Subject: Ground robot base for our solar parks

We inspect and maintain solar parks with our own fleet, and we pay for every repair ourselves. We need a four-wheel mobile robot chassis that carries cameras, sprayers or tool boxes between the panel rows. We expect to put 150 a year into service.

It has to carry 100 kg, with the load's centre up to 150 mm above the mounting face. Our payload frames bolt down with M6 screws in two rows 214 mm apart, at 120 and 360 mm either side of the middle. The chassis must pass a 950 mm gate and turn on the spot in a row. It may be 1,050 mm long, and the mounting face no higher than 500 mm. We lift it into vans by hand, so please aim for 120 kg without payload.

The ground is grass and gravel with slopes up to 25 degrees. Standing loaded, it needs 110 mm under the belly, and each wheel should follow 50 mm of unevenness. We want 1.4 m/s on the level and 10 km on a charge. It works in rain and dust, IP53, up to 35 °C.

Our yards stock 16 x 6.00-8 foam-filled tyres, 410 mm across and 150 mm wide. Wheels bolt on with four M10 on a 100 mm circle and a 60 mm pilot. Our workshops are cleared for 48 V machines with 2 kW of drive power.

It is driven by radio or by an on-board computer over CAN. Anyone standing behind it must be able to stop it by hand, and a dead machine must still roll when towed.

Our fitters have hand tools and a shed. Tyres wear out first, and changing one should need no press. We can pay about 14,000 euros each.

## Design

**What a slope and a turn ask of the wheels**

My mass sum comes to about 137 kg, above the 120 kg wanted, so I size everything for 237 kg loaded, or 2,325 N. A 25 degree slope takes 2,325 × sin 25° × 0.205 m / 2 = 101 N m a side, before rolling resistance. A turn on the spot drags all four tyres sideways. With a friction of 0.6 and a 520 mm wheelbase that is 2,325 × 0.6 × 0.26 = 363 N m, or 108 N m a side at a 690 mm track. But grass adds rolling resistance. At a tenth of the load, the climb takes 2,325 × (sin 25° + 0.1 × cos 25°) × 0.205 m / 2 = 122 N m a side. A climb lasts, while a turn is short and can draw on the motors' peak, so the slope sets the rated torque.

**Turning without steering gear**

Steered wheels would spare the tyres, but they need room to swing and four more joints to maintain. I steer by running the two sides at different speeds. The price is tyre wear, so tyres must be easy to change. A 620 mm wheelbase would still fit the length limit, but the turn would then take 128 N m a side. At 520 mm, as drawn, the tyres of one side stand 110 mm apart. Stopping just past a brow needs the 620 after all, and a lighter hull must make up for it in the turn.

**One motor a side, inside the hull**

Four hub motors would free room in the hull. But on rough ground one wheel can carry its whole side, so each would need the full 122 N m, and their cables would flex with the suspension. Two 1 kW motors cost less and stay dry.

A motor with brake and encoder is 222 mm long. Between hull wall and tyre there are only 170 mm, so it lies lengthwise on a right-angle 20:1 gearbox. Two 10B chains, 14 to 23 teeth, lead to the front and rear shafts, 32.9:1 in all. The motor's 4.55 N m gives 4.55 × 32.9 × 0.85 = 127 N m a side, and 218 for seconds. At 2,400 rpm the robot runs 1.57 m/s.

If one wheel takes the peak, its chain pulls 218 / 0.0583 = 3.7 kN and breaks at 22.2. Bought telescopic cardan shafts, rated 250 N m, carry the torque out to the wheels.

**Wheels that follow the ground at any load**

Without suspension, a wheel on a stone lifts another off the ground, and a skid-steer robot then veers. Each wheel gets double wishbones of S355 plate and 59 mm of travel, 35 up and 24 down.

The shock absorber moves 0.42 mm for each millimetre at the wheel, so 475 N of sprung load becomes about 1.13 kN. A coil that reaches this at 10 mm of sag has 113 N/mm. It would stand the empty robot 12 mm higher and close at 2.6 times the standing load. An air spring is pumped to suit the payload, keeps the height and closes at 3.2 times. The fitters must remember the pump.

The shock absorber stands beside the half-shaft, toward the nearer end of the robot, and twists the lower arm's cross bar. At four times the standing load a 25 × 3 tube sees about 270 N m, or 132 MPa in shear.

**A narrow spine between wide tyres**

The hull is a welded steel spine, 200 mm over its 4 mm side walls, with a pod on each side. The battery stands in the middle, with the chains to its left and right behind guards. Motors, drives and the controller lie in the pods. Two extruded rails, borne by a frame along the tops of the walls, carry the payload's M6 threads. A flat deck alone would need stiffeners to do the same. The covers, cowls and wings are aluminium sheet to save mass.

**Tyres and other parts that wear**

Each rim is two spun steel halves that clamp the tyre's beads with four M6 screws. A one-piece rim would need a press for a foam-filled tyre. The arms turn on plain bushes over stainless sleeves. Each chain is tightened by a screw under the floor, with no cover removed.

**Rain, dust and heat**

I allow 600 W of losses. A closed hull with about 1 m² of skin sheds some 8 W/K and would run 75 K warm. So a fan behind the front grille blows through filters, past the battery and out of the pods' end walls. At 110 m³/h the air warms by 16 K. Foam gaskets, 3 mm thick and squeezed to 2 mm on spacers, close the hatch, pods and control panel.

**Stopping on a slope**

With the load over the middle of the deck, the robot's centre lies (137 × 232 + 100 × 569) / 237 = 374 mm high. With 15 mm of dive it is 245 mm behind the front axle, so it tips when slope and braking together pass 245 / 374 = 0.655. At 25 degrees this leaves 0.17 g for braking. The controller therefore reads a tilt sensor and limits the speed, and every powered stop is a timed ramp of 1 s. From full speed this takes 0.16 g and 0.8 m; a ramp of 0.6 s would take 0.27 g.

The spring brakes hold 3.5 × 32.9 = 115 N m a side against 101. Brakes of 4 N m would hold 131, but with the gears' friction they would ask 0.72 of the 0.655 if power failed on that slope. A pull knob opens them for towing by the eye at the tail. One stop button sits on the rear panel, 16 mm inside the tyres' rear edge, and a second on top of the tail. They and the radio's stop act through a safety relay that doesn't depend on the controller.

**Making 150 a year**

At this volume press tools and moulds don't pay back, so the hull and covers are laser-cut and bent. The uprights are milled from bar, and the light surround is printed in PA12. Some processes do earn a simple tool. Rim halves come to 1,200 a year, enough for a spinning former. The rails need 239 m of one section a year, enough for an extrusion die. Motors, drives, battery, bearings, chains, half-shafts and shock absorbers are bought.

**Putting it together and taking it apart**

The hull is welded in a jig that lines up the pivot holes, then coated. Shaft cartridges, arms, half-shafts and hubs follow from outside. Gearboxes, chains, fan, switchgear and trays go in next, then the battery from above, with its plug last. Covers, deck and wheels close the job. Most cables lie inside the hull. Those to the lamps, sensors, front light and top stop button run on under the wings and cowls, and none crosses the suspension.

For service, 8 screws free the deck and 14 the hatch over the battery and chains. A pod cover comes off once the deck and that side's wheels are off.

**Check against the brief**

- Payload 100 kg: met when standing, with 305 / 4 = 76 MPa in the lower arm's outer leg against 355. Under knocks of four times the standing load, that leg is estimated at 305 MPa; to be tested. Fatigue of the arms' welds is still to be worked out.
- Payload holes: met, M6 at 214 mm and at ±120 and ±360.
- Gate 950 mm: met, 840 wide. Length 1,050: met, 932 from light bar to rear tyres, or 1,032 with the wheelbase 100 mm longer. Mounting face 500: met, 419.
- Mass 120 kg: missed, about 137 by estimate. Hull, wheels and suspension make up more than half of it. The welded hull and the rims must go from steel to aluminium. Whether that saves the 17 kg, and what the longer wheelbase adds, depends on thicknesses and welds still to be worked out, as is the cost.
- Slope 25 degrees: torque not shown yet. With rolling at a tenth of the load it takes 122 N m against 127, and 114 once the robot weighs 120 kg; the true rolling resistance on your grass must be measured. Grip must reach 0.47; wet grass is to be tested. With the load's centre 150 mm up it stands safely, 0.47 against 0.655. Stopping there is to be tested, and a safe margin for a stop from full speed just past a brow is missed, 0.64 against 0.655.
- Turn on the spot: to be tested. At a friction of 0.6 it takes 108 N m against 127 as drawn, but at a 620 mm wheelbase 119 if the robot weighs 120 kg, and 128 if it stays at 137; rolling at a tenth of the load adds up to 24, which draws on the peak of 218, as does stickier ground. The tyres sweep a circle of 1.21 m, or 1.29 with the longer wheelbase; I must ask you how wide the rows are.
- Belly 110 mm: met standing if the shock absorbers are pumped for the load, 124 under the lowest screw heads, which leaves 14 for the tyres to flatten. With the suspension fully closed about 89 remain.
- Unevenness 50 mm: met, 59 in all, 35 up and 24 down; a stone higher than 35 also lifts the body.
- Speed 1.4 m/s: met on the level, 1.57.
- Range 10 km: to be tested. The 1,440 Wh battery allows 518 N of average draw, losses included.
- IP53 and 35 °C: to be tested.
- Tyre and wheel fittings, 48 V and 2 kW: met, with 16 x 6.00-8 tyres, four M10 on 100 mm, a 60 mm pilot, a 48 V battery and two motors rated 1 kW.
- Radio and CAN: receiver, CAN socket and controller board are in place; the controller's program, with its speed limit on slopes, is to be tested.
- Manual stop: met, with a button on the rear panel and one on the tail. Towing: the brakes open by hand, but the wheels still turn the gears and motors, and the pull this takes is to be tested.
- Tyre change without a press: the screws draw the rim halves in; freeing a half that has rusted into its bead is to be tested. If hand tools can't do it, the halves need threads for forcing screws, which the model lacks.
- Price: not costed, so the 14,000 euros stay open until parts and labour are added up, before release. Two motors in place of four, cut and bent sheet, and bought drive parts serve it.

Three weak spots remain. If power fails on a steep slope, brakes and gear friction give about 135 N m a side, or 0.57 g. Then 0.57 / cos 25° = 0.63 comes so close to 0.655 that the uphill wheels can lift briefly as the brakes bite; low speed keeps this small, and it must be tested. The tilt sensor knows a slope only once the robot is on it, so the operator must crawl over a brow. Both call for a wheelbase of 620 mm: with the robot at 120 kg the loaded centre lies 385 mm high, and it tips only at (310 − 15) / 385 = 0.77. The brakes and the 1 s stop from full speed would then reach 0.67 and 0.64 just past a brow. Both must be tested, and so must the brakes' hold on the loaded robot at 25 degrees. And changing a battery means removing payload, deck and hatch, so daily charging goes through the rear socket.

The longer wheelbase moves the arms, both ends of the hull and the covers, and each chain needs a new length and a new place for its tensioner; all this is still to be worked out. The model that follows still has the short wheelbase and the steel hull and rims, and I won't release it before they are changed.

design.py (build123d, millimetres) builds the pieces and their assembly, and ends with product, the parts list, where each made piece names the folder of its shop programs. Its other words: bodies: what moves as one, the first standing still; joins: how the copies of a body hold; joints: a tree, each at 0 in the pose drawn; stops: copies that meet at the end of a range; loops: pins that close a linkage; couples: gears, screws, belts and cables; rolls: how it runs on the floor; cables: drawn only; order: each copy with the way it comes from, and how far; show: about six seconds of the product at work; along: threaded on before the wire is fixed; bends: pressed aside as the other moves; carries: the load of its use; yearly: how many are made in a year; spec: the ratings, loads, sizes and flows of such a product; drives: what moves each axis; tools: tool points with their payload. Part 1 of 5:

FILE: design.py
"""Four-wheel skid-steer robot chassis with double wishbones. The nose points to -y, the robot's left side to +x."""

import math

from build123d import *


# Wheels
TYRE_D, TYRE_W, CROWN_R, SHOULDER_R = 410, 150, 300, 45
TRACK, WHEELBASE = 690, 520
AXLE_Z, AXLE_Y, WHEEL_X = TYRE_D / 2, WHEELBASE / 2, TRACK / 2
TREAD_PITCHES, TREAD_PHASE, GROOVE_W, GROOVE_DEPTH, RIB_PITCH = 25, -1.3, 4, 4, 10
CROSS_GROOVE, SLANT_GROOVE = ((14, 0), (55, 9)), ((19, 22), (51, 86))  # ends, across and along the tread
RIM_T, RIM_BEND, RIM_R, TYRE_LIP_R = 2, 4, 111, 122
SEAT_D, SEAT_TAPER, SEAT_DEPTHS = 202.4, 5, (54, 72)  # bead seat of an 8 x 5.50 rim, on the tyre's side of the sheet
BEAD_GRIP, BEAD_HEEL = 0.5, 4.5  # the tyre's beads are so much tighter than seat and flange; the radius of their heels
SEAT_HEEL = SEAT_D / 2 - RIM_T
SEAT_TOE = SEAT_HEEL - (SEAT_DEPTHS[1] - SEAT_DEPTHS[0]) * math.tan(math.radians(SEAT_TAPER))
RIM_LINE = [(64, RIM_T), (74, 24), (86, 29), (87.5, 52), (SEAT_TOE, SEAT_DEPTHS[0]), (SEAT_HEEL, SEAT_DEPTHS[1]), (RIM_R, 73)]  # radius and depth of the dished face
WHEEL_PCD, PILOT_D, WHEEL_BOLT_L = 100, 60, 16  # wheel face 4 x M10 on 100, pilot 60
RIM_SCREW_TURN, RIM_NUT_ROOM = 45, 16  # four M6 between the wheel bolts draw the halves into the tyre; their nuts lie in holes of the hub

# Sheet and screw holes
SKIN, PANEL_T, PLATE = 1.5, 2.5, 4
FOAM_T, GASKET_T, SPACER_D = 3, 2, {4: 8, 5: 10}  # gaskets, free and squeezed; spacers in them take the screws' force
CLEAR = {3: 3.4, 4: 4.5, 5: 5.5, 6: 6.6, 8: 9, 10: 11}
PITCH = {3: 0.5, 4: 0.7, 5: 0.8, 6: 1, 8: 1.25, 10: 1.5, 12: 1.75, 16: 2}
CLINCH = {4: (5.4, 7.9), 5: (6.4, 8.7), 6: (8.7, 11)}  # shank and body of self-clinching nuts

# Hull: a welded spine with a pod on each side
FLOOR_Z, FLOOR_T, FLOOR_X, FLOOR_FRONT, FLOOR_REAR, FLOOR_LIP_Z = 130, 2.5, 122, -420, 367, 151
INSIDE_Z = FLOOR_Z + FLOOR_T
HULL_X, HULL_Y, END_X, WALL_T = 100, 357, 124, 4
WALL_X, END_Y = HULL_X - WALL_T, HULL_Y + PLATE
COWL_Z, FRAME_T = 385, 3
FRAME_Z = COWL_Z - SKIN
WALL_Z = FRAME_Z - FRAME_T
FRAME_Y, OPENING_X, OPENING_Y, OUTRIGGER_X, OUTRIGGERS = (-395, 438), 80, 305, 178, ((254, 278), (385, 409))  # outriggers bear the tail cowl
FRAME_WAIST = (102, 200)  # it leaves a driver's way to the pod covers' top screws
WALL_WINDOWS, WINDOW_Z = ((-194, -60), (-46, 46), (60, 194)), (314, 356)  # ways for cables and air between spine and pod
LOW_WINDOW, CABLE_SHELF, CABLE_SHELF_Z = ((0, 115), (152, 295)), (50, 400, 1.5), 310
POD_X, POD_Y, POD_Z, POD_BEND = 240, 207, 366, 6
POD_IN_X, POD_IN_Y, POD_IN_Z, LEDGE_W, GASKET_W = POD_X - SKIN - GASKET_T, POD_Y - PLATE, POD_Z - SKIN - GASKET_T, 18, 12
POD_RAIL_Z, POD_RAIL_H, POD_RAIL_T, POD_FOOT_Z = 332, 24, 5, 143
POD_TOP_SCREWS = [(y, POD_RAIL_Z) for y in (-190, -115, -40, 40, 115, 190)]
POD_FOOT_SCREWS = [(y, POD_FOOT_Z) for y, z in POD_TOP_SCREWS]
LEDGE_SCREWS = [(111, y) for y in range(-180, 181, 120)]
HATCH_X, HATCH_Y, HATCH_T = 95, 318, 2
HATCH_SCREWS = [(x, y) for x in (-87.5, 87.5) for y in range(-290, 291, 116)] + [(0, -311), (0, 311)]
GLAND_X, GLAND_Z, GLAND_D, GLAND_L, GROMMET_D = 45, 285, 32, 10, 12
GLAND_WAYS = ((0, 7, 4), (-5, -5, 3.5), (5, -5, 3.5))  # holes of the nose's gland: across, up, diameter
TOW_Z, TOW_EYE = 155, (25, 45, 17)  # DIN 580 M10: inside, outside, thread

# Cooling: a fan behind the grille blows past the battery into the pods, and out of their end walls
FAN, FAN_Z, FAN_BORE, FAN_HOLES, INLET_T = (120, 25), 203, 114, 105, 10
OUTLET_AT, OUTLET_SLOT, OUTLET_SLOTS, OUTLET_PITCH, OUTLET_FILTER = (186, 197), (5, 90), 8, 9, (84, 106, 3)
DRAIN_D, DRAINS = 12, [(x, -END_Y - FAN[1] / 2) for x in (-40, 0, 40)]  # under the fan's frame, outside the hull: spray runs out of the bumper here

# Suspension; points are (x, z), and "lead" is measured from the axle toward the nearer end of the robot
LOWER_IN, LOWER_OUT, UPPER_IN, UPPER_OUT = (121, 167), (300, 163), (117, 269), (300, 247)
SHOCK_TOP, SHOCK_FOOT, CROSS_BAR = (164, 322), (199, 138), (238, 164)
LEG_T, LEG_H, LEG_BEND, EYE_R, LUG_R, ELBOW_AT = 8, 17, 15, 14, 12, 105
LEG_BLEND, KNEE_BLEND = 15, 40  # radii in the inside corners of the lower arm's outer leg, which the shock absorber bends
BUSH_BORE, BUSH_D, BUSH_GRIP, BUSH_FLANGE, END_PLAY, THRUST_COLLAR = 15, 17, 0.05, 1, 0.4, (23, 1.5)
SLEEVE_D, SLEEVE_L, PIVOT_HOLE, EYE_HOLE = BUSH_BORE - 0.05, LEG_T + BUSH_FLANGE + 2 * END_PLAY + THRUST_COLLAR[1], 10.2, 8.2
LEG_GAP = END_PLAY + BUSH_FLANGE + LEG_T / 2
END_LEAD, POD_LEAD = HULL_Y - AXLE_Y, POD_Y - AXLE_Y
OUTER_LEG, INNER_LEG = END_LEAD - LEG_GAP, POD_LEAD + LEG_GAP
PRONG, UPRIGHT_W = -INNER_LEG, 2 * (-INNER_LEG - LEG_GAP)
SHOCK_LEAD, SHOCK_D, SHOCK_ROD, TOWER_GAP, TOWER_Z = (OUTER_LEG + PRONG) / 2, 26, 10, 24, 308
TOWER_LEADS = (SHOCK_LEAD - (TOWER_GAP + PLATE) / 2, SHOCK_LEAD + (TOWER_GAP + PLATE) / 2)
BAR_D, BAR_WALL, BAR_L = 25, 3, OUTER_LEG - INNER_LEG + LEG_T  # the lower arm's cross bar, twisted between outer leg and prong
WEB_T, WEB_ROOT, WEB_TOE, WEB_END = 3, 22, 10, 158  # a web in each arm, behind the shock absorber, takes knocks from ahead
EYE_PLAY, BUFFER, VALVE = 0.3, (13, 22, 12, 8), (7.7, 11, 35)  # bump stop: bore, outside, seat, height; filling valve: diameter, length, below the eye
SHOCK_EYE, SHOCK_EYE_W, SHOCK_EYE_BORE, SHOCK_NECK, SHOCK_STUD, SHOCK_END, SHOCK_BORE, SHOCK_GLAND = 22, 20, 12, 17, 8, 32, 22, 10
UPPER_L = math.dist(UPPER_IN, UPPER_OUT)
SHOCK_L = math.dist(SHOCK_TOP, SHOCK_FOOT)
DROOP, BUMP = -8, 12

# Hub and upright, along x
BORE_GROOVE, SEAT_GRIP = (55, 2.15), 0.04  # groove for DIN 472 52 x 2; the bearings' seats in aluminium are P7
HEXAGON, HEXAGON_PLAY = 21, 0.06  # across flats: it carries the torque into sprocket, yoke and hub
HUB_BEARING = (25, 36, 52, 37)  # DAC25520037: bore, inner ring, outside, width
HUB_BORE = HUB_BEARING[2] - SEAT_GRIP
UPRIGHT_X, UPRIGHT_T, UPRIGHT_H, UPRIGHT_BODY, UPRIGHT_WAIST, UPRIGHT_BOSS, UPRIGHT_LIP, UPRIGHT_MOUTH = 286, 45, 110, 28, 70, 68, 3, 44
HUB_BEARING_X = UPRIGHT_X + UPRIGHT_LIP
HUB_X = HUB_BEARING_X + HUB_BEARING[3]
HUB_FACE, HUB_FLANGE_D, HUB_FLANGE_T, HUB_NECK, HUB_SEAT, HUB_RECESS, HUB_L = WHEEL_X - RIM_T - HUB_X, 122, 10, 35, 16, 44, 29

# Inner shaft and half-shaft, along x
SHAFT_BEARING = HUB_BEARING  # the short chain's peak pull of 3.7 kN puts 6.3 kN on one row, and the bearing bears over 30
SHAFT_D, LAND_D, HOUSING_BORE, SHAFT_BEARING_X = 25, 30, SHAFT_BEARING[2] - SEAT_GRIP, 89
SPROCKET_X, SPROCKET_L, END_WASHER = 50, 33, (36, 6)  # an end screw clamps each sprocket, and with it the bearing's inner rings
SHAFT_START, ROUND_X, END_THREAD = SPROCKET_X + 0.5, (85, 136.5), 16  # the shaft is a hexagon outside these
DIMPLE_D, DIMPLE_DEPTH, DIMPLE_SEAT = 6.5, 4, 2.55  # the yoke's set screw stands in a drilled dimple
SPIGOT_D, SPIGOT_L, FLANGE_W, FLANGE_D, FLANGE_T, HOUSING_D, HOUSING_L, FLANGE_HOLES = 62, 16, 80, 108, 7, 60, 34, 64
SEAL_D, SEAL_GRIP, SEAL_W = 40, 0.2, 5
LAND_END, SEAL_LEAD = HULL_X + HOUSING_L, 30  # DIN 3760: a ground cone of 30 degrees leads the lip from d 27.1 onto the land
INNER_JOINT, OUTER_JOINT, YOKE_D, YOKE_GAP, YOKE_THROAT, YOKE_L, TRUNNION_D = 175, 263, 38, 24, 18, 38, 13
SHAFT_END = INNER_JOINT - YOKE_THROAT - 0.5  # short of the yoke's throat, where the other yoke swings

# Drive: 20 : 1 in the gearbox, 23 : 14 in the chains
GEARBOX_RATIO, GEARBOX_Y, PAD_T, GEARBOX_PILOT, GEARBOX_HOLES = 20, -78, 8, 70, (94, 104)  # holes: up, along
GEARBOX_X, GEARBOX_W, GEARBOX_L, GEARBOX_FLANGE_T, OUTPUT_D, OUTPUT_COLLAR = HULL_X + PAD_T, 90, 104, 8, 30, 35
KEY_L, KEY_W, KEY_H, KEY_DEPTH = 45, 8, 7, 4  # DIN 6885: 42 MPa on its flank in a loaded turn, 80 at the peak
MOTOR_OFFSET, MOTOR_W, MOTOR_L, MOTOR_SHAFT, STATOR_D, ROTOR_D, BRAKE, ENCODER = 57, 80, 158, 15, 68, 44, (87, 36), (60, 28)
MOTOR_X, MOTOR_Y, TERMINAL_BOX, TERMINAL_BOX_Y, RELEASE_R = GEARBOX_X + MOTOR_OFFSET, GEARBOX_Y + GEARBOX_W / 2, (18, 40, 46), -9, 55
# ISO 606 10B-1, breaking at 22.2 kN: it pulls 2.2 kN if one wheel takes a side's whole rated torque, 3.7 at the peak
CHAIN_PITCH, ROLLER_D, LINK_H, TOOTH_W, SMALL_TEETH, LARGE_TEETH = 15.875, 10.16, 14.7, 9.1, 14, 23
CHAIN_X = (SPROCKET_X + SPROCKET_L - TOOTH_W / 2, SPROCKET_X + TOOTH_W / 2)  # long chain, short chain
CHAIN_LINKS, CHAIN_WIDTHS, PIN_D = (62, 42), (9.65, 13.3, 16.6, 19.6), 5.08  # between and over the inner plates, over the outer plates, over the pins
AXLE_TURNS, SMALL_HUB, LARGE_HUB = (120, 180), (50, 48), (45, SPROCKET_L)  # how each axle sprocket sits on its hexagon; hubs' diameter and length
TENSIONERS, TENSIONER_TRAVEL = ((150, 249), (-157, 263)), (-27, 3)  # (y, z) on the left wall; the travel takes up 2.2 % of the long chain and 3.7 % of the short one
TENSIONER = (16, 24, 46, 18.3)  # idler sprocket on a sealed ball bearing: bore, inner ring, hub, width
SPINDLE_FOOT, SPINDLE_D, SPINDLE_GROOVE, SPINDLE_TIP, SPINDLE_THREAD = (48, 6), 24, (15.2, 1.1), 1.5, 17  # groove for DIN 471 16 x 1
TONGUE_D, TONGUE_W, TONGUE_L = 22, 16, WALL_T - 0.5  # its flats run in the wall's slot
STIRRUP, STIRRUP_WINDOW, SPRING_WASHER, SEAL_WASHER = (28, 76, 12), (12, 18, 64), (10.5, 23, 2.5), (8.2, 14, 1)  # width, reach below the spindle, thickness; window: width, from, to
DRAW_SCREWS = [(HULL_X + STIRRUP[2] / 2, y) for y, z in TENSIONERS]

# Battery bay and trays
FLOOR_BAR, BAY_X = (76, 20, 8), 23  # welded bars take the bay's screws, so that these don't go through the floor
BAY_Z = INSIDE_Z + FLOOR_BAR[2]
BATTERY, BATTERY_PAD, PAD_SQUEEZE, GUARD_T = (76, 396, 208), (72, 30, 5), 0.5, 2
STRAP, GUARD_ENDS = (25, 170, 14), (45, 155)  # carrying strap; the guards' ends, above the bay's floor
BATTERY_SOCKET, BATTERY_PLUG_L, PLUG_NOSE, PLUG_KEY, POLE_X = (40, 48, 18), 42, (34, 20, 12), 4, 11.5  # the battery's only outlet lies on its top, right under the hatch
GUARD_X, GUARD_Y, GUARD_LIP = BATTERY[0] / 2 + 1 + GUARD_T, BATTERY[1] / 2 + 1 + GUARD_T, 68
BATTERY_Z = BAY_Z + GUARD_T + BATTERY_PAD[2]
GUARD_Z = BATTERY_Z + BATTERY[2] + BATTERY_PAD[2] - PAD_SQUEEZE
BATTERY_PLUG_Y, BATTERY_PLUG_Z = BATTERY[1] / 2, BATTERY_Z + BATTERY[2] + BATTERY_SOCKET[2] / 2
GUARD_SCREWS = [(BAY_X, y) for y in (-150, 0, 150)]
CLAMP_X, CLAMP_Y, CLAMP_T = 58, 120, 3
TRAY_X, TRAY_TAB_X, TRAY_Z, TRAY_T, TRAY_TOP, TRAY_SCREWS = (120, 228), 170, 270, 3, 350, ((184, 337), (215, 300))
SHELF_Z, TRAY_Y = TRAY_Z + TRAY_T, POD_IN_Y - SKIN
BONDED_SEAL, SEAL_LIP = (7.4, 10, 1), (5.7, 7.4, 1.25)  # steel ring and rubber lip under each tray screw: bore, outside, height
TRAY_SLOTS = (((200, 222), (-42, 30)), ((MOTOR_X - 6, MOTOR_X + 6), (4, 30)))  # ways for the motor's cables and for the brake's release
DRIVE_AT, DRIVE, DRIVE_HOLES, EAR_T = (175, -120), (80, 100, 56), (94, 110), 3
CONVERTERS_AT, CONVERTER, CONVERTER_HOLES = ((184, 72), (184, 150)), (74, 50, 32), 62
BOARD_AT, BOARD, BOARD_HOLES, BOARD_T, BOARD_RISE = (175, 115), (80, 130), (70, 120), 1.6, 8
PLUG_X, PLUG_Y = (-32, 32), (-48, -29, -10, 9, 28, 47)  # two rows of sockets on the controller board
RELAY_AT, RELAY, SWITCHGEAR_HOLES = (143, -25), (42, 42, 54), 54  # the safety relay stands on the control tray
SWITCH_TRAY, SWITCH_TRAY_Z, SWITCH_LEDGE_X = (78, (212, 304)), 282, 66  # over the rear chains, under the hatch
SWITCH_TRAY_SCREWS, SWITCHGEAR_Z = [(72, 259), (72, 296)], SWITCH_TRAY_Z + TRAY_T
FUSE_AT, FUSE_BLOCK, FUSE_HOLES, FUSE_STEP = (0, 226), (122, 22, 52), 138, (90, 20, 20)  # the battery's leads come onto the step behind it
CONTACTOR_AT, CONTACTOR = (0, 281), (42, FUSE_BLOCK[2])
SWITCHGEAR_SCREWS = [(x + side * holes / 2, y) for (x, y), holes in ((FUSE_AT, FUSE_HOLES), (CONTACTOR_AT, SWITCHGEAR_HOLES)) for side in (-1, 1)]
# Main circuit: M6 studs, which point up at the hatch; lugs, 30 from hole to cable; two copper links from the contactor to the fuse block
STUD_D, STUD_L, STUD_X, LUG, LUG_BARREL, LINK = 6, 13, 11, (13, 30, 2.5), (10, 17), (14, 2)
FORK, FORK_FOOT, FORK_PLAY = ((7.5, 11.5), (-8, 8)), 5, 0.1  # along and across the lug, from its stud
STUD_Z, STEP_Z = SWITCHGEAR_Z + FUSE_BLOCK[2], SWITCHGEAR_Z + FUSE_STEP[2]
BATTERY_STUDS, FUSED_STUD = [(x, FUSE_AT[1] + (FUSE_BLOCK[1] + FUSE_STEP[1]) / 2) for x in (-34, 34)], (-50, FUSE_AT[1])  # plus and minus; behind the main fuse
BUS_STUDS, CONTACTOR_STUDS = ([(x, y) for x in (-STUD_X, STUD_X)] for y in (FUSE_AT[1], CONTACTOR_AT[1]))  # the drives' bus, and the converters' branch
LINK_L = CONTACTOR_AT[1] - FUSE_AT[1]

# Braking resistors: each is screwed to a heat sink that stands in front of an air outlet, at the far end of the pod from motor and brake
SINK_AT, SINK, SINK_HOLES = (144, -168), (12, 56, 116.5), (-18, 18)  # its base: the back's place; thick, along the air, high
FIN_T, FIN_H, FIN_PITCH, FIN_COUNT, SINK_THREADS = 0.8, 68, 3.5, 29, ((4, 8), (5, 10))  # threads in back and foot: size, depth
RESISTOR, RESISTOR_HOLES, RESISTOR_Z = (76, 44, 14), (88, 42), 65
SINK_SCREWS, SINK_SEAL = [(SINK_AT[0] + SINK[0] / 2, SINK_AT[1] + y) for y in SINK_HOLES], (5.2, 10, 1)

# Nose
NOSE_Y, NOSE_END, COWL_BEND = -445, 209, 3
COWL_X, COWL_WIDE, COWL_UNDER, UNDER_END = 147, (177, 337), (114, 317), -368
COWL_CUT, COWL_SCREWS = (96, 320), (60, 378)  # under the deck
PANEL_FRONT, PANEL_CORNER, PANEL_BACK = (92, -453), (114, -443), (131, -END_Y)
PANEL_FRONT_Z, PANEL_SIDE_Z, PANEL_BACK_Z = (202, 290), (177, 318), 323
PANEL_TABS, PANEL_TAB_X = ((180, 250), (286, 315)), 76
PANEL_SCREWS = [(x, z) for x in (-85, 85) for z in (190, 302)]
SENSOR_X, SENSOR_Z, SENSOR_L = 77, 223, 36
LIGHT_BACK, LIGHT_FRONT = ((144.5, 381.5), (169.5, 339.5), (112, 320.5)), ((139, 367.5), (153, 346), (111, 330))
LIGHT_ROOM, LIGHT_DEPTH, LIGHT_WALL, LIGHT_Z, LENS_T = ((135, 363.5), (147, 347), (110, 334)), 19, 3, 349, 3
LIGHT_BOSS, LIGHT_SCREWS, LED_SCREWS, LED_BOARD, LED_PLUG_X, LED_SOCKET_X = 10, (-130, 0, 130), (-108, -36, 36, 108), (232, 22), 54, 90
BROW_SLOTS, BROW_PITCH, CHIN_SLOTS, CHIN_PITCH = 7, 40, 16, 11
GRILLE_POST, GRILLE_X, GRILLE_Z, GRILLE_SCREWS = 70, 96, (140, 205), ((-86, 157), (86, 157))
BUMPER_LINE, BUMPER_T, BUMPER_Z, BUMPER_NOTCH = ((101, -452), (112, -441), (125, -362)), 2, 168, (72, 69, 155)
BUMPER_RELIEF = (8, 16)  # its sides drop under the pivot screws' heads, between these distances from their ends
BUMPER_PLATE_T, BUMPER_BOLTS = 6, [(hand * x, y) for x, y in ((85, -398), (110, -372)) for hand in (-1, 1)]
STAY_T, STAY_TOE, STAY_HEEL = 3, (-444, 8), (14, 37)  # two stays in the bumper butt against the front plate, in line with the side walls

# Tail
TAIL_X, TAIL_CORNER, TAIL_REAR, TAIL_FOOT, TAIL_LIP, TAIL_UNDERCUT = 192, 425, (133, 455), (330, 302), 22, 125
REAR_X, REAR_Y, REAR_Z, REAR_LAND, COLLAR_T = 100, 410, (176, WALL_Z), 16, 2  # control panel on a collar of the hull; the stop button ends 16 inside the tyres
REAR_SEAT_Y, REAR_WINDOW = REAR_Y - PANEL_T - GASKET_T, ((-86, 86), (274, 362))
COLLAR_L = REAR_SEAT_Y - FRAME_T - END_Y
REAR_SCREWS = [(x, z) for x in (-91, 0, 91) for z in (185, 278, 371) if x or z != 278]
STOP_AT, SWITCH_AT, CHARGE_AT, RECEIVER_AT, HOST_AT = (48, 296), (0, 332), (0, 290), (58, 213), (58, 251)
PAYLOAD_AT, GAUGE_AT, RELEASE_AT, STOP_GLAND_AT = (-66, 346), (-36, 251), (56, 348), (-66, 290)
FRONT_FITTED = [STOP_AT, GAUGE_AT, CHARGE_AT, RECEIVER_AT, PAYLOAD_AT, HOST_AT, RELEASE_AT, STOP_GLAND_AT]
DEVICE_D, DEVICE_L, STOP_L, SWITCH_L, RELEASE_L = 22, 22, 47, 36, 36  # panel devices for a 22.3 hole, and their depths behind the panel's face
TOP_STOP_AT, TOP_STOP_L, TOP_STOP_LUG = (-133, 418), 36, 34  # a second stop button stands on the tail, by the deck's right corner, on a lug of the top frame
# No plug fits another's socket: outside and mouth, and the contacts as (diameter, across, up)
CHARGE_SOCKET = ((26, 22), [(3.6, -4.5, -2), (3.6, 4.5, -2), (1.6, -3, 4.5), (1.6, 3, 4.5)])
PAYLOAD_SOCKET = ((18, 15), [(2.5, -2.5, -0.5), (2.5, 2.5, -0.5)])
HOST_SOCKET = ((15, 12), [(1.1, 0, 0), *[(1.1, u, v) for u in (-1.77, 1.77) for v in (-1.77, 1.77)]])  # IEC 61076-2-101, M12 A

# Deck and wings
DECK_X, DECK_Y, DECK_R, DECK_Z, DECK_T, RAIL_Z = 118, 400, 15, 411, 3, 419
RAIL_OUT, RAIL_WEB, RAIL_TOP_X, RAIL_FOOT_X, RAIL_GROOVE_X, RAIL_HOLE_X = DECK_X - SKIN, 100, 97, 86, 92, 107
RAIL_L = 2 * (DECK_Y - SKIN) - 1
RAIL_SCREWS, PAYLOAD_HOLES, WING_SCREWS = (-300, -230, 230, 300), (-360, -120, 120, 360), (-180, -60, 60, 180)
SKIRT_SCREW_Z, FRONT_SKIRT_SCREWS, REAR_SKIRT_SCREWS = 397, (-357, -331), (351, 377)
VENTS, VENT_PITCH, VENT_D = 26, 7.6, 3
WING_X, WING_Z, WING_LIP, WING_FOOT_Z, WING_CORNER = 240, 390, 12, 388, 9
WING_FRONT, WING_TIPS, WING_REAR, WING_TOE = -263, (-223, 238), 305, -294
WING_SLOPE = math.degrees(math.atan2(DECK_Z - WING_Z, WING_X - DECK_X))
LAMP_X, LAMP, LAMP_LENS, LAMP_HOLES = 220, (25, 124, 5), (18, 96, 8), 109

X, Y, Z = Vector(1, 0, 0), Vector(0, 1, 0), Vector(0, 0, 1)
BASE, TOP = (Align.CENTER, Align.CENTER, Align.MIN), (Align.CENTER, Align.CENTER, Align.MAX)


# ---------------------------------------------------------------- features

def on(origin, z_dir, x_dir=None):
    """The place whose z axis points along z_dir."""
    return Location(Plane(origin, x_dir=x_dir, z_dir=z_dir))


def both(half):
    """An outline that is symmetric about x = 0, from its right half."""
    return [*half, *[(-p[0], *p[1:]) for p in reversed(half)]]


def mirrored(points):
    return [(-p[0], *p[1:]) for p in points]


def outline(*points, mode=Mode.ADD):
    """A polygon in the open sketch, whichever way round its corners are given."""
    area = sum(a[0] * b[1] - b[0] * a[1] for a, b in zip(points, points[1:] + points[:1]))
    Polygon(*(points if area > 0 else points[::-1]), align=None, mode=mode)


def window(u, v, radius=0, mode=Mode.SUBTRACT):
    """A rectangle from u[0] to u[1] and v[0] to v[1] in the open sketch."""
    with Locations((sum(u) / 2, sum(v) / 2)):
        if radius:
            RectangleRounded(abs(u[1] - u[0]), abs(v[1] - v[0]), radius, mode=mode)
        else:
            Rectangle(abs(u[1] - u[0]), abs(v[1] - v[0]), mode=mode)


def circles(d, spots, mode=Mode.SUBTRACT):
    with Locations(*spots):
        Circle(d / 2, mode=mode)


def square(at, w, h=None):
    """Four spots of a bolt pattern."""
    return [(at[0] + u * w / 2, at[1] + v * (h or w) / 2) for u in (-1, 1) for v in (-1, 1)]


def lobes(*rounds):
    """The tangent outline round circles (x, y, r), given anticlockwise, in the open sketch."""
    corners = []
    for (x0, y0, r0), (x1, y1, r1) in zip(rounds, rounds[1:] + rounds[:1]):
        a = math.atan2(y1 - y0, x1 - x0) - math.acos((r0 - r1) / math.hypot(x1 - x0, y1 - y0))
        corners.append((Vector(x0 + r0 * math.cos(a), y0 + r0 * math.sin(a)), Vector(x1 + r1 * math.cos(a), y1 + r1 * math.sin(a))))
    edges = []
    for (a, b), (c, _) in zip(corners, corners[1:] + corners[:1]):
        edges += [Edge.make_line(a, b), Edge.make_tangent_arc(b, b - a, c)]
    add(Face(Wire(edges)))


def pierce(d, spots, along, depth=12):
    """Round holes through the sheet at spots of the open part."""
    with Locations(*[on(p, along) for p in spots]):
        Cylinder(d / 2, depth, mode=Mode.SUBTRACT)


def turned(*profile):
    """The solid of revolution about z of a profile of (radius, z)."""
    return Solid.revolve(Face(Wire.make_polygon([(r, 0, z) for r, z in profile])), 360, Axis.Z)


def tapped(m, depth):
    """A blind tapped hole from z = 0 down: thread, three pitches of core hole, drill point."""
    core, floor = round(m - PITCH[m], 1) / 2, depth + 3 * PITCH[m]
    return turned((0, 0), (m / 2, 0), (m / 2, -depth), (core, -depth), (core, -floor), (0, -floor - 0.6 * core))


def folded(t, r, out, *panels):
    """Sheet metal t thick with bends of inside radius r. Each panel is a polygon on the show face, drawn to sharp corners;
    it is bent from the earlier panel with which it shares an edge. out: the show side of the first panel."""
    panels = [[Vector(p) for p in panel] for panel in panels]
    edges = lambda panel: zip(panel, panel[1:] + panel[:1])
    normals, bends = [Vector(out).normalized()], []

    def inward(panel, a, along):
        far = max((p - a - along * (p - a).dot(along) for p in panel), key=lambda v: v.length)
        return far.normalized()

    def trimmed(panel, a, way):
        kept = []
        for p, q in edges(panel):
            hp, hq = (p - a).dot(way), (q - a).dot(way)
            kept += [p] * (hp > -1e-6) + ([p + (q - p) * (hp / (hp - hq))] if hp * hq < -1e-9 else [])
        return kept

    for k, panel in enumerate(panels[1:], 1):
        j, a, b = next((j, a, b) for j in range(k) for a, b in edges(panel) for p, q in edges(panels[j])
                       if all((v - p).length + (q - v).length - (q - p).length < 1e-6 for v in (a * 0.4 + b * 0.6, a * 0.6 + b * 0.4)))
        along = (b - a).normalized()
        ahead, away = -inward(panels[j], a, along), inward(panel, a, along)
        angle = math.atan2(-away.dot(normals[j]), away.dot(ahead))
        normals.append(normals[j] * math.cos(angle) + ahead * math.sin(angle))
        bends.append((j, k, a, along, ahead, away, angle, (r + t * (angle > 0)) * math.tan(abs(angle) / 2)))
    for j, k, a, along, ahead, away, angle, setback in bends:
        panels[j], panels[k] = trimmed(panels[j], a - ahead * setback, -ahead), trimmed(panels[k], a + away * setback, away)
    solids = [Solid.extrude(Face(Wire.make_polygon(panel)), -n * t) for panel, n in zip(panels, normals)]
    for j, k, a, along, ahead, away, angle, setback in bends:
        spans = [[(p - a).dot(along) for p in panels[i] if abs((p - a).dot(way) - setback) < 1e-4] for i, way in ((j, -ahead), (k, away))]
        p, q = (a - ahead * setback + along * s for s in (max(map(min, spans)), min(map(max, spans))))
        centre, side = p - normals[j] * (r + t if angle > 0 else -r), normals[j].cross(ahead) * math.copysign(1, angle)
        solids.append(Solid.revolve(Face(Wire.make_polygon([p, q, q - normals[j] * t, p - normals[j] * t])), abs(math.degrees(angle)), Axis(centre, side)))
    return solids[0].fuse(*solids[1:]).clean()


def lip(a, b, way, gaps=(1, 1), tapers=(0, 0)):
    """A flange on the edge a to b that reaches along way; it stands back from the corners by gaps, and at its free edge by tapers more."""
    a, b, way = Vector(a), Vector(b), Vector(way)
    along = (b - a).normalized()
    a, b = a + along * gaps[0], b - along * gaps[1]
    return [a, b, b + way - along * tapers[1], a + way + along * tapers[0]]


def upright_panel(a, b, z_a, z_b=None):
    """An upright panel from a to b in plan, between the heights z_a at a and z_b at b."""
    z_b = z_b or z_a
    return [(*a, z_a[0]), (*b, z_b[0]), (*b, z_b[1]), (*a, z_a[1])]


# ---------------------------------------------------------------- wheels

def rim_section():
    """Half of the section of a rim half, in (radius, depth)."""
    line = [(PILOT_D / 2, RIM_T), *RIM_LINE]
    turns = [(b[0] - a[0]) * (c[1] - b[1]) - (b[1] - a[1]) * (c[0] - b[0]) for a, b, c in zip(line, line[1:], line[2:])]
    face = Wire.make_polygon(line, close=False)
    for corner, turn in zip(line[1:], turns):
        face = face.fillet_2d(RIM_BEND + RIM_T * (turn < 0), [face.vertices().sort_by_distance(corner)[0]])
    return face


def make_rim_half():
    """Spun half of a split rim; two are screwed back to back, and so clamp the tyre's beads. Undoing them frees a worn tyre."""
    with BuildPart() as rim:
        with BuildSketch(Plane.XZ):
            with BuildLine():
                add(rim_section())
                offset(amount=RIM_T, side=Side.RIGHT, closed=True)
            make_face()
        revolve(axis=Axis.Z)
        with BuildSketch():
            with PolarLocations(WHEEL_PCD / 2, 4):
                Circle(CLEAR[10] / 2)
            with PolarLocations(WHEEL_PCD / 2, 4, RIM_SCREW_TURN):
                Circle(CLEAR[6] / 2)
        extrude(amount=RIM_T, mode=Mode.SUBTRACT)
    return rim.part


CROWN_LEAN = math.asin((TYRE_W / 2 - SHOULDER_R) / (CROWN_R - SHOULDER_R))
CROWN_W, WALL_R = CROWN_R * math.sin(CROWN_LEAN), TYRE_D / 2 - CROWN_R + (CROWN_R - SHOULDER_R) * math.cos(CROWN_LEAN)


def tread_radius(across):
    if abs(across) <= CROWN_W:
        return TYRE_D / 2 - CROWN_R + math.sqrt(CROWN_R**2 - across**2)
    return WALL_R + math.sqrt(SHOULDER_R**2 - (abs(across) - TYRE_W / 2 + SHOULDER_R) ** 2)


def make_tyre():
    """A stock tyre with the beads of the 8 inch standard, drawn as it is sold. The peak of 218 N m needs 0.2 MPa on the seats; its wire beads press with 1 or more."""
    seat = Vector(math.tan(math.radians(SEAT_TAPER)), 1)
    heel = Vector(SEAT_D / 2 - BEAD_GRIP, SEAT_DEPTHS[1]) - seat * (RIM_T - BEAD_GRIP - 0.2)
    toe, flange = heel - seat * (heel.Y - SEAT_DEPTHS[0]), Vector(RIM_R, RIM_LINE[-1][1] - RIM_T + BEAD_GRIP)
    bead = Wire.make_polygon([toe, heel, flange], close=False)
    bead = bead.fillet_2d(BEAD_HEEL, [bead.vertices().sort_by_distance(heel)[0]])
    blend = Edge.make_tangent_arc((TYRE_LIP_R, TYRE_W / 2), -X, flange)
    well, dish = toe.X, Face(Wire([*bead.edges(), blend, *Wire.make_polygon([blend @ 0, (toe.X, TYRE_W / 2), toe], close=False).edges()]))
    edge, grooves = (tread_radius(CROWN_W), CROWN_W), []
    for side in (-1, 1):
        for ends in (CROSS_GROOVE, SLANT_GROOVE):
            a, b = (Vector(tread_radius(u) - GROOVE_DEPTH, 0, side * u).rotate(Axis.Z, TREAD_PHASE + math.degrees(2 * v / TYRE_D)) for u, v in ends)
            across = (b - a).cross(Vector((a + b).X, (a + b).Y))
            grooves.append(on((a + b) / 2, across.cross(b - a), b - a) * Box((b - a).length, GROOVE_W, 15, align=BASE))
    with BuildPart() as tyre:
        with BuildSketch(Plane.XZ):
            with BuildLine():
                ThreePointArc((edge[0], -edge[1]), (TYRE_D / 2, 0), edge)
                RadiusArc(edge, (WALL_R, TYRE_W / 2), -SHOULDER_R)
                Polyline((WALL_R, TYRE_W / 2), (well, TYRE_W / 2), (well, -TYRE_W / 2), (WALL_R, -TYRE_W / 2))
                RadiusArc((WALL_R, -TYRE_W / 2), (edge[0], -edge[1]), -SHOULDER_R)
            make_face()
            add([dish, dish.mirror(Plane.XZ)], mode=Mode.SUBTRACT)
            with Locations((TYRE_D / 2, 0)), GridLocations(0, RIB_PITCH, 1, 3):
                Rectangle(2 * GROOVE_DEPTH, GROOVE_W, mode=Mode.SUBTRACT)
        revolve(axis=Axis.Z)
        with PolarLocations(0, TREAD_PITCHES):
            add(grooves, mode=Mode.SUBTRACT)
    return tyre.part


# ---------------------------------------------------------------- hull

def make_floor():
    half = [(FLOOR_X - 8, FLOOR_FRONT), (FLOOR_X, -END_Y), (FLOOR_X, -POD_Y), (POD_IN_X, -POD_Y), (POD_IN_X, POD_Y), (FLOOR_X, POD_Y), (FLOOR_X, FLOOR_REAR)]
    side = lip((POD_IN_X, -POD_IN_Y, FLOOR_Z), (POD_IN_X, POD_IN_Y, FLOOR_Z), Z * (FLOOR_LIP_Z - FLOOR_Z), (0.2, 0.2))  # its ends are welded to the pod's walls
    with BuildPart() as floor:
        add(folded(FLOOR_T, 3, -Z, [(*p, FLOOR_Z) for p in both(half)], side, [(-p.X, p.Y, p.Z) for p in side]))
        with BuildSketch(Plane.XY.offset(FLOOR_Z)):
            circles(CLEAR[6], BUMPER_BOLTS, Mode.ADD)
            circles(DRAIN_D, DRAINS, Mode.ADD)
            for m, spots in ((8, DRAW_SCREWS), (5, SINK_SCREWS)):
                circles(CLEAR[m], [(hand * x, hand * y) for hand in (1, -1) for x, y in spots], Mode.ADD)
        extrude(amount=FLOOR_T, mode=Mode.SUBTRACT)
        pierce(CLINCH[5][0], [(x, *p) for x in (-POD_IN_X, POD_IN_X) for p in POD_FOOT_SCREWS], X)
    return floor.part


def make_floor_bar():
    with BuildPart() as bar:
        Box(*FLOOR_BAR, align=BASE)
        with GridLocations(2 * BAY_X, 0, 2, 1):
            Hole(5 / 2)
    return bar.part


def make_cable_shelf():
    """Over the chains: the cables are tied to its slots."""
    with BuildPart() as shelf:
        with BuildSketch():
            window((WALL_X - CABLE_SHELF[0], WALL_X), (-CABLE_SHELF[1] / 2, CABLE_SHELF[1] / 2), mode=Mode.ADD)
            with Locations((WALL_X - CABLE_SHELF[0] / 2, 0)), GridLocations(24, 80, 2, 5):
                Rectangle(3, 6, mode=Mode.SUBTRACT)
        extrude(amount=CABLE_SHELF[2])
    return shelf.part


def make_switch_ledge():
    with BuildPart() as ledge:
        with BuildSketch():
            middle = sum(y for x, y in SWITCH_TRAY_SCREWS) / 2
            window((SWITCH_LEDGE_X, WALL_X), (-26, 26), mode=Mode.ADD)
            circles(5, [(x, y - middle) for x, y in SWITCH_TRAY_SCREWS])
        extrude(amount=-PLATE)
    return ledge.part


def make_side_wall():
    """The left wall; the right one is the same, turned round."""
    with BuildPart() as wall:
        with BuildSketch(Plane.YZ):
            window((-HULL_Y, HULL_Y), (INSIDE_Z, WALL_Z), mode=Mode.ADD)
            for y in (-AXLE_Y, AXLE_Y):
                circles(SPIGOT_D, [(y, AXLE_Z)])
                circles(5, square((y, AXLE_Z), FLANGE_HOLES))
                for lead in TOWER_LEADS:
                    middle = y + math.copysign(lead, y)
                    window((middle - PLATE / 2 - 0.25, middle + PLATE / 2 + 0.25), (TOWER_Z, WALL_Z))
            circles(GEARBOX_PILOT - 10, [(GEARBOX_Y, AXLE_Z)])
            circles(CLEAR[8], square((GEARBOX_Y, AXLE_Z), *GEARBOX_HOLES[::-1]))
            with Locations(*[(y, z + sum(TENSIONER_TRAVEL) / 2) for y, z in TENSIONERS]):
                SlotCenterToCenter(TENSIONER_TRAVEL[1] - TENSIONER_TRAVEL[0] + 14, TONGUE_W + 0.4, rotation=90, mode=Mode.SUBTRACT)
            window(*LOW_WINDOW, 25)
            for span in WALL_WINDOWS:
                window(span, WINDOW_Z, 8)
        extrude(amount=WALL_T)
    return wall.part


def end_plate(holes, *windows):
    """A bulkhead that closes the spine and carries the arms' outer legs."""
    pivots = [LOWER_IN, UPPER_IN, *mirrored([LOWER_IN, UPPER_IN])]
    with BuildPart() as plate:
        with BuildSketch(Plane.XZ):
            outline(*both([(FLOOR_X, INSIDE_Z), (END_X, INSIDE_Z + 10), (END_X, WALL_Z - 10), (RAIL_OUT, WALL_Z)]))
            circles(2 * EYE_R, pivots, Mode.ADD)
            circles(PIVOT_HOLE, pivots)
            for spans in windows:
                window(*spans, 8)
            for d, spots in holes:
                circles(d, spots)
        extrude(amount=PLATE)
    return plate.part


def make_front_plate():
    return end_plate([(4, PANEL_SCREWS), (CLINCH[6][0], GRILLE_SCREWS), (GLAND_D + 0.3, [(GLAND_X, GLAND_Z)]), (FAN_BORE, [(0, FAN_Z)]), (4, square((0, FAN_Z), FAN_HOLES))])


def make_rear_plate():
    return end_plate([(10.5, [(0, TOW_Z)])], REAR_WINDOW)


def make_pod_wall():
    """End of a pod; it carries the arms' inner legs."""
    with BuildPart() as wall:
        with BuildSketch(Plane.XZ) as flat:
            window((HULL_X, POD_IN_X), (INSIDE_Z, POD_IN_Z), mode=Mode.ADD)
            fillet(flat.vertices().group_by(Axis.X)[-1].sort_by(Axis.Y)[-1], POD_BEND - GASKET_T + 0.5)
            circles(PIVOT_HOLE, [LOWER_IN, UPPER_IN])
            circles(CLEAR[5], TRAY_SCREWS)
            with Locations(OUTLET_AT), GridLocations(OUTLET_PITCH, 0, OUTLET_SLOTS, 1):
                SlotOverall(*OUTLET_SLOT[::-1], rotation=90, mode=Mode.SUBTRACT)
        extrude(amount=PLATE / 2, both=True)
    return wall.part


def make_shock_tower():
    """Cross-member that lies in notches of both walls and carries the top eyes of two shock absorbers."""
    with BuildPart() as tower:
        with BuildSketch(Plane.XZ):
            lobes((*SHOCK_TOP, SHOCK_TOP[1] - TOWER_Z), (RAIL_OUT - 6, WALL_Z - 6, 6), (6 - RAIL_OUT, WALL_Z - 6, 6), (-SHOCK_TOP[0], SHOCK_TOP[1], SHOCK_TOP[1] - TOWER_Z))
            circles(EYE_HOLE, both([SHOCK_TOP]))
            with Locations((0, (TOWER_Z + WALL_Z) / 2)):
                SlotOverall(176, 42, mode=Mode.SUBTRACT)
        extrude(amount=PLATE / 2, both=True)
    return tower.part


def make_top_frame():
    """Welded along both side walls, which stand under the rails' inner edges and take the payload."""
    with BuildPart() as frame:
        with BuildSketch():
            window((-RAIL_OUT, RAIL_OUT), FRAME_Y, DECK_R, Mode.ADD)
            for span in OUTRIGGERS:
                window((-OUTRIGGER_X, OUTRIGGER_X), span, 5, Mode.ADD)
            with Locations((TOP_STOP_AT[0] + TOP_STOP_LUG / 2, TOP_STOP_AT[1])):
                SlotCenterToCenter(TOP_STOP_LUG, TOP_STOP_LUG)
            circles(DEVICE_D + 0.3, [TOP_STOP_AT])
            RectangleRounded(2 * OPENING_X, 2 * OPENING_Y, 8, mode=Mode.SUBTRACT)
            for hand in (1, -1):
                window((hand * FRAME_WAIST[0], hand * OUTRIGGER_X), (-FRAME_WAIST[1], FRAME_WAIST[1]), 8)
            circles(CLINCH[6][0], [(x, y) for x in (-RAIL_HOLE_X, RAIL_HOLE_X) for y in RAIL_SCREWS])
            circles(4, HATCH_SCREWS + square((0, 0), 2 * COWL_SCREWS[0], 2 * COWL_SCREWS[1]))
        extrude(amount=FRAME_T)
    return frame.part


def make_gearbox_pad():
    with BuildPart() as pad:
        with BuildSketch():
            RectangleRounded(*[h + 20 for h in GEARBOX_HOLES], 10)
            circles(70, both([(GEARBOX_PILOT / 2 + 44, 0)]) + [(0, side * (GEARBOX_PILOT / 2 + 47)) for side in (-1, 1)])
            Circle(GEARBOX_PILOT / 2, mode=Mode.SUBTRACT)  # for the gearbox's pilot
            circles(8, square((0, 0), *GEARBOX_HOLES))
        extrude(amount=PAD_T)
    return pad.part


def make_pod_rail():
    """Welded between the pod's walls from inside, so that the gasket lies flat."""
    with BuildPart() as rail:
        with BuildSketch(Plane.YZ):
            window((-POD_IN_Y, POD_IN_Y), (POD_RAIL_Z - POD_RAIL_H / 2, POD_RAIL_Z + POD_RAIL_H / 2), mode=Mode.ADD)
            circles(5, POD_TOP_SCREWS)
        extrude(amount=POD_RAIL_T)
    return rail.part


def make_pod_ledge():
    """The upper edge of the pod's cover is screwed down onto it"""
    with BuildPart() as ledge:
        with BuildSketch():
            window((HULL_X, HULL_X + LEDGE_W), (-POD_IN_Y, POD_IN_Y), mode=Mode.ADD)
            circles(4, LEDGE_SCREWS)
        extrude(amount=-PLATE)
    return ledge.part


def make_pod_gasket():
    """Foam frame, stuck into the pod's cover"""
    side, y = upright_panel((POD_X - SKIN, -POD_Y), (POD_X - SKIN, POD_Y), (INSIDE_Z, POD_Z - SKIN)), POD_Y - GASKET_W
    with BuildPart() as gasket:
        add(folded(FOAM_T, POD_BEND - FOAM_T, X, side, lip(side[2], side[3], X * (HULL_X + 0.5 + SKIN - POD_X), (0, 0))))
        pierce(SPACER_D[5], [(POD_X, *p) for p in POD_TOP_SCREWS + POD_FOOT_SCREWS], X)
        pierce(SPACER_D[4], [(*p, POD_Z) for p in LEDGE_SCREWS], Z)
        with BuildSketch(Plane.YZ.offset(POD_X - SKIN)):
            window((-y, y), (FLOOR_LIP_Z, POD_RAIL_Z - POD_RAIL_H / 2), 5, Mode.ADD)
        extrude(amount=-FOAM_T, mode=Mode.SUBTRACT)
        with BuildSketch(Plane.XY.offset(POD_Z - SKIN)):
            window((HULL_X + LEDGE_W, POD_X - GASKET_W + 1), (-y, y), 5, Mode.ADD)
        extrude(amount=-FOAM_T, mode=Mode.SUBTRACT)
    return gasket.part


def make_pod_cover():
    side = upright_panel((POD_X, -POD_Y), (POD_X, POD_Y), (FLOOR_Z + 2, POD_Z))
    with BuildPart() as cover:
        add(folded(SKIN, POD_BEND, X, side, lip(side[2], side[3], X * (HULL_X + 0.5 - POD_X), (0, 0))))
        pierce(CLEAR[5], [(POD_X, *p) for p in POD_TOP_SCREWS + POD_FOOT_SCREWS], X)
        pierce(CLEAR[4], [(*p, POD_Z) for p in LEDGE_SCREWS], Z)
        pierce(GROMMET_D, [(LAMP_X, 0, POD_Z)], Z)
    return cover.part


def hatch_sheet(t, hole, opening):
    with BuildPart() as sheet:
        with BuildSketch():
            RectangleRounded(2 * HATCH_X, 2 * HATCH_Y, 10)
            circles(hole, HATCH_SCREWS)
            if opening:
                RectangleRounded(2 * OPENING_X, 2 * OPENING_Y, 8, mode=Mode.SUBTRACT)
        extrude(amount=t)
    return sheet.part


def make_hatch():
    return hatch_sheet(HATCH_T, CLEAR[4], False)


def make_hatch_gasket():
    return hatch_sheet(FOAM_T, SPACER_D[4], True)


# ---------------------------------------------------------------- nose and tail

def cowl_fixings(end):
    """What the deck hides of a cowl's top: the cut round the hatch, and screw holes. end: -1 at the nose, 1 at the tail."""
    with BuildSketch(Plane.XY.offset(FRAME_Z)) as cut:
        window((-COWL_CUT[0], COWL_CUT[0]), (0, end * COWL_CUT[1]), 10, Mode.ADD)
        circles(CLEAR[4], both([(COWL_SCREWS[0], end * COWL_SCREWS[1])]), Mode.ADD)
        circles(CLEAR[6], both([(RAIL_HOLE_X, y) for y in RAIL_SCREWS if y * end > 0]), Mode.ADD)
    return cut.sketch

def make_nose_cowl():
    (wide_x, wide_z), (under_x, under_z) = COWL_WIDE, COWL_UNDER
    under = lambda x, y: (x, y, under_z + (x - under_x) * (wide_z - under_z) / (wide_x - under_x))
    panel_x = lambda y: PANEL_CORNER[0] + 0.6 + (y - PANEL_CORNER[1]) * (PANEL_BACK[0] - PANEL_CORNER[0]) / (PANEL_BACK[1] - PANEL_CORNER[1])
    top = both([(COWL_X, NOSE_Y, COWL_Z), (COWL_X, -NOSE_END, COWL_Z)])
    flank = [top[0], top[1], (wide_x, -NOSE_END, wide_z), (wide_x, NOSE_Y, wide_z)]
    cheek = [under(wide_x, NOSE_Y), under(wide_x, UNDER_END), under(panel_x(UNDER_END), UNDER_END), under(panel_x(NOSE_Y), NOSE_Y)]
    face = both([(x, NOSE_Y, z) for x, z in ((COWL_X - 5, COWL_Z), (wide_x - 5, wide_z + 3.5), (wide_x - 7, wide_z + 0.5), (under_x - 1, under_z + 2.5))])  # behind the light bar
    with BuildPart() as cowl:
        add(folded(SKIN, COWL_BEND, Z, top, face, flank, mirrored(flank), cheek, mirrored(cheek)))
        extrude(cowl_fixings(-1), amount=SKIN, mode=Mode.SUBTRACT)
        pierce(CLEAR[4], [(x, NOSE_Y, LIGHT_Z) for x in LIGHT_SCREWS], Y)
        pierce(GROMMET_D, [(LED_PLUG_X, NOSE_Y, LIGHT_Z)], Y)
    return cowl.part


def make_nose_panel():
    front = upright_panel(mirrored([PANEL_FRONT])[0], PANEL_FRONT, PANEL_FRONT_Z)
    right = [upright_panel(PANEL_FRONT, PANEL_CORNER, PANEL_FRONT_Z, PANEL_SIDE_Z),
             upright_panel(PANEL_CORNER, PANEL_BACK, PANEL_SIDE_Z, (PANEL_SIDE_Z[0], PANEL_BACK_Z)),
             *[upright_panel(PANEL_BACK, (PANEL_TAB_X, -END_Y), span) for span in PANEL_TABS]]
    with BuildPart() as panel:
        add(folded(PANEL_T, PANEL_T, -Y, front, *right, *map(mirrored, right)))
        pierce(DEVICE_D + 0.3, both([(SENSOR_X, PANEL_FRONT[1], SENSOR_Z)]), Y)
        pierce(CLEAR[4], [(x, -END_Y, z) for x, z in PANEL_SCREWS], Y)
    return panel.part


def make_light_surround():
    """Faceted bezel of the light bar, with the slotted strip under it. Its back lies on z = 0; y is the height."""
    chin_depth = NOSE_Y - PANEL_FRONT[1] - SKIN
    with BuildPart() as chin:
        with BuildSketch():
            outline(*both([(PANEL_FRONT[0] - 1, PANEL_FRONT_Z[1] + 0.6), (PANEL_CORNER[0] - 4, PANEL_SIDE_Z[1] - 2.5), (PANEL_CORNER[0] - 4, LIGHT_FRONT[2][1] - 4)]))
        extrude(amount=chin_depth)
        with BuildSketch(Plane.XZ):
            outline(*both([(PANEL_CORNER[0], 0), (PANEL_CORNER[0], 1), (PANEL_FRONT[0], chin_depth)]))
        extrude(amount=-COWL_Z, mode=Mode.INTERSECT)
        with BuildSketch():
            with Locations((0, 307.5)), GridLocations(CHIN_PITCH, 0, CHIN_SLOTS, 1):
                Rectangle(4, 23)
        extrude(amount=chin_depth, mode=Mode.SUBTRACT)
    brow_run = Vector(0, LIGHT_FRONT[0][1] - LIGHT_BACK[0][1], LIGHT_DEPTH)
    with BuildPart() as surround:
        with BuildSketch():
            outline(*both(LIGHT_BACK))
        with BuildSketch(Plane.XY.offset(LIGHT_DEPTH)):
            outline(*both(LIGHT_FRONT))
        loft(ruled=True)
        add(chin.part)
        with BuildSketch(Plane.XY.offset(LIGHT_WALL)):
            outline(*both(LIGHT_ROOM))
        extrude(amount=LIGHT_DEPTH, mode=Mode.SUBTRACT)
        with BuildSketch(Plane((0, LIGHT_BACK[0][1], 0), x_dir=X, z_dir=brow_run.cross(X))):  # two staggered rows of slots in the brow
            with Locations((0, -11.5)), GridLocations(BROW_PITCH, 0, BROW_SLOTS, 1):
                Rectangle(22, 6)
            with Locations((0, -4.5)), GridLocations(BROW_PITCH, 0, BROW_SLOTS - 1, 1):
                Rectangle(22, 3)
        extrude(amount=-1.5, mode=Mode.SUBTRACT)
        with BuildSketch():
            circles(9, [(x, LIGHT_Z) for x in LIGHT_SCREWS + LED_SCREWS], Mode.ADD)
        extrude(amount=LIGHT_BOSS)
        with BuildSketch():
            circles(2.8, [(x, LIGHT_Z) for x in LIGHT_SCREWS], Mode.ADD)
            circles(2.3, [(x, LIGHT_Z) for x in LED_SCREWS], Mode.ADD)
            circles(GROMMET_D + 3, [(LED_PLUG_X, LIGHT_Z)], Mode.ADD)
        extrude(amount=LIGHT_BOSS, mode=Mode.SUBTRACT)
    return surround.part


def make_lens():
    with BuildPart() as lens:
        with BuildSketch():
            outline(*both(LIGHT_FRONT))
        extrude(amount=LENS_T)
    return lens.part


def make_led_board():
    with BuildPart() as board:
        with BuildSketch():
            Rectangle(*LED_BOARD)
            circles(3.2, [(x, 0) for x in LED_SCREWS])
        extrude(amount=BOARD_T)
    return board.part


def make_grille():
    with BuildPart() as grille:
        with BuildSketch():
            window((-GRILLE_X, GRILLE_X), GRILLE_Z, 4, Mode.ADD)
            with Locations(*both([(39, sum(GRILLE_Z) / 2)])), GridLocations(6, 0, 12, 1):
                Rectangle(3, 53, mode=Mode.SUBTRACT)
            circles(CLEAR[6], GRILLE_SCREWS)
        extrude(amount=SKIN)
    return grille.part


def make_bumper():
    front, corner, back = BUMPER_LINE
    heights, (mouth, floor, notch_z) = (INSIDE_Z, BUMPER_Z), BUMPER_NOTCH
    low, high = (tuple(Vector(back) + (Vector(corner) - Vector(back)).normalized() * run)[:2] for run in BUMPER_RELIEF)
    right = [upright_panel(front, corner, heights), [(*corner, INSIDE_Z), (*back, INSIDE_Z), (*back, notch_z), (*low, notch_z), (*high, BUMPER_Z), (*corner, BUMPER_Z)]]
    with BuildPart() as bumper:
        add(folded(BUMPER_T, BUMPER_T, -Y, upright_panel(mirrored([front])[0], front, heights), *right, *map(mirrored, right)))
        with BuildSketch(Plane.XZ.offset(-front[1])):
            outline(*both([(floor, notch_z), (mouth, BUMPER_Z)]))
        extrude(amount=-BUMPER_T, mode=Mode.SUBTRACT)
    return bumper.part


def make_bumper_plate():
    """Welded into the bumper, and bolted to the floor from below"""
    with BuildPart() as plate:
        with BuildSketch() as flat:
            outline(*both(BUMPER_LINE))
            offset(amount=-BUMPER_T, kind=Kind.INTERSECTION)
            fillet(flat.vertices(), BUMPER_T)
            window((-65, 65), (FLOOR_FRONT + 4, 0), 8)
            circles(6, BUMPER_BOLTS)
        extrude(amount=BUMPER_PLATE_T)
    return plate.part


def make_bumper_stay():
    """Welded on the bumper's plate, and pushed home against the front plate before the screws are tightened
    Grounding the loaded nose with twice its weight, 1.7 kN, gives 115 MPa in the stays and 1 kN of shear a screw; the floor's tongue is pulled, not bent."""
    (toe, toe_h), (heel, heel_h) = STAY_TOE, STAY_HEEL
    with BuildPart() as stay:
        with BuildSketch(Plane.YZ) as flat:
            outline((toe, 0), (-END_Y, 0), (-END_Y, heel_h), (-END_Y - heel, heel_h), (toe, toe_h))
            fillet(flat.vertices().filter_by_position(Axis.Y, 1, heel_h), 2)
        extrude(amount=STAY_T / 2, both=True)
    return stay.part


def make_tail_cowl():
    top = both([(TAIL_X, NOSE_END, COWL_Z), (TAIL_X, TAIL_CORNER, COWL_Z), (*TAIL_REAR, COWL_Z)])
    flank = [top[0], top[1], (TAIL_X, *TAIL_FOOT), (TAIL_X, NOSE_END, TAIL_FOOT[1])]
    lips = []  # turned under along the rear edges
    for a, b, gaps in ((top[1], top[2], (14, 3)), (top[2], top[3], (3, 3)), (top[3], top[4], (3, 14))):
        out = (Vector(b) - Vector(a)).normalized().cross(Z)
        way = out * math.cos(math.radians(TAIL_UNDERCUT)) - Z * math.sin(math.radians(TAIL_UNDERCUT))
        lips.append(lip(a, b, way * TAIL_LIP, [g + 4 for g in gaps], (0, 0)))
    with BuildPart() as cowl:
        add(folded(SKIN, SKIN, Z, top, flank, mirrored(flank), *lips))
        extrude(cowl_fixings(1), amount=SKIN, mode=Mode.SUBTRACT)
        pierce(DEVICE_D + 0.3, [(*TOP_STOP_AT, COWL_Z)], Z)
    return cowl.part


def make_panel_collar():
    """One half. Both are welded to the rear plate and under the top frame: the control panel's devices lie inside the sealed hull"""
    ys = (-COLLAR_L / 2, COLLAR_L / 2)
    side = upright_panel(*[(REAR_X, y) for y in ys], REAR_Z)
    with BuildPart() as collar:
        add(folded(COLLAR_T, COLLAR_T, X, side, lip(side[0], side[1], -X * REAR_X, (0, 0))))
    return collar.part


def rear_sheet(t, hole, gap, devices=()):
    """The outline of the control panel, in (x, z); without devices it is a frame. gap: below the top frame."""
    with BuildPart() as sheet:
        with BuildSketch() as flat:
            window((-REAR_X, REAR_X), (REAR_Z[0], REAR_Z[1] - gap), mode=Mode.ADD)
            fillet(flat.vertices().group_by(Axis.Y)[0], 2 * COLLAR_T)
            circles(hole, REAR_SCREWS)
            if devices:
                circles(DEVICE_D + 0.3, devices)
            else:
                window((REAR_LAND - REAR_X, REAR_X - REAR_LAND), (REAR_Z[0] + REAR_LAND, REAR_Z[1] - REAR_LAND), 5)
        extrude(amount=t)
    return sheet.part


def make_panel_frame():
    return rear_sheet(FRAME_T, 4, 0)


def make_panel_gasket():
    return rear_sheet(FOAM_T, SPACER_D[4], 0.5)


def make_rear_panel():
    """Control panel under the tail"""
    return rear_sheet(PANEL_T, CLEAR[4], 0.5, [*FRONT_FITTED, SWITCH_AT])


def make_tow_eye():
    """DIN 580 M10"""
    inside, outside, length = TOW_EYE
    with BuildPart() as eye:
        add(turned((0, -length), (4.4, -length), (5, 0.6 - length), (5, 0), (inside / 2, 0), (inside / 2, 4), (7, 8), (0, 8)))
        with Locations((0, 0, outside / 2 + 0.5)):
            Torus((outside + inside) / 4, (outside - inside) / 4, rotation=(90, 0, 0))
    return eye.part


# ---------------------------------------------------------------- deck and wings

RAIL_SECTION = [(RAIL_OUT, COWL_Z), (RAIL_OUT, RAIL_Z), (RAIL_TOP_X, RAIL_Z), (RAIL_FOOT_X + 1.5, DECK_Z + 1.6), (RAIL_FOOT_X + 1.5, DECK_Z + 0.6), (RAIL_GROOVE_X, DECK_Z + 0.6),
                (RAIL_GROOVE_X, DECK_Z - DECK_T), (RAIL_FOOT_X, DECK_Z - DECK_T), (RAIL_FOOT_X, DECK_Z - DECK_T - 4), (RAIL_WEB, DECK_Z - DECK_T - 4), (RAIL_WEB, COWL_Z)]
SKIRT_SCREWS = FRONT_SKIRT_SCREWS + REAR_SKIRT_SCREWS
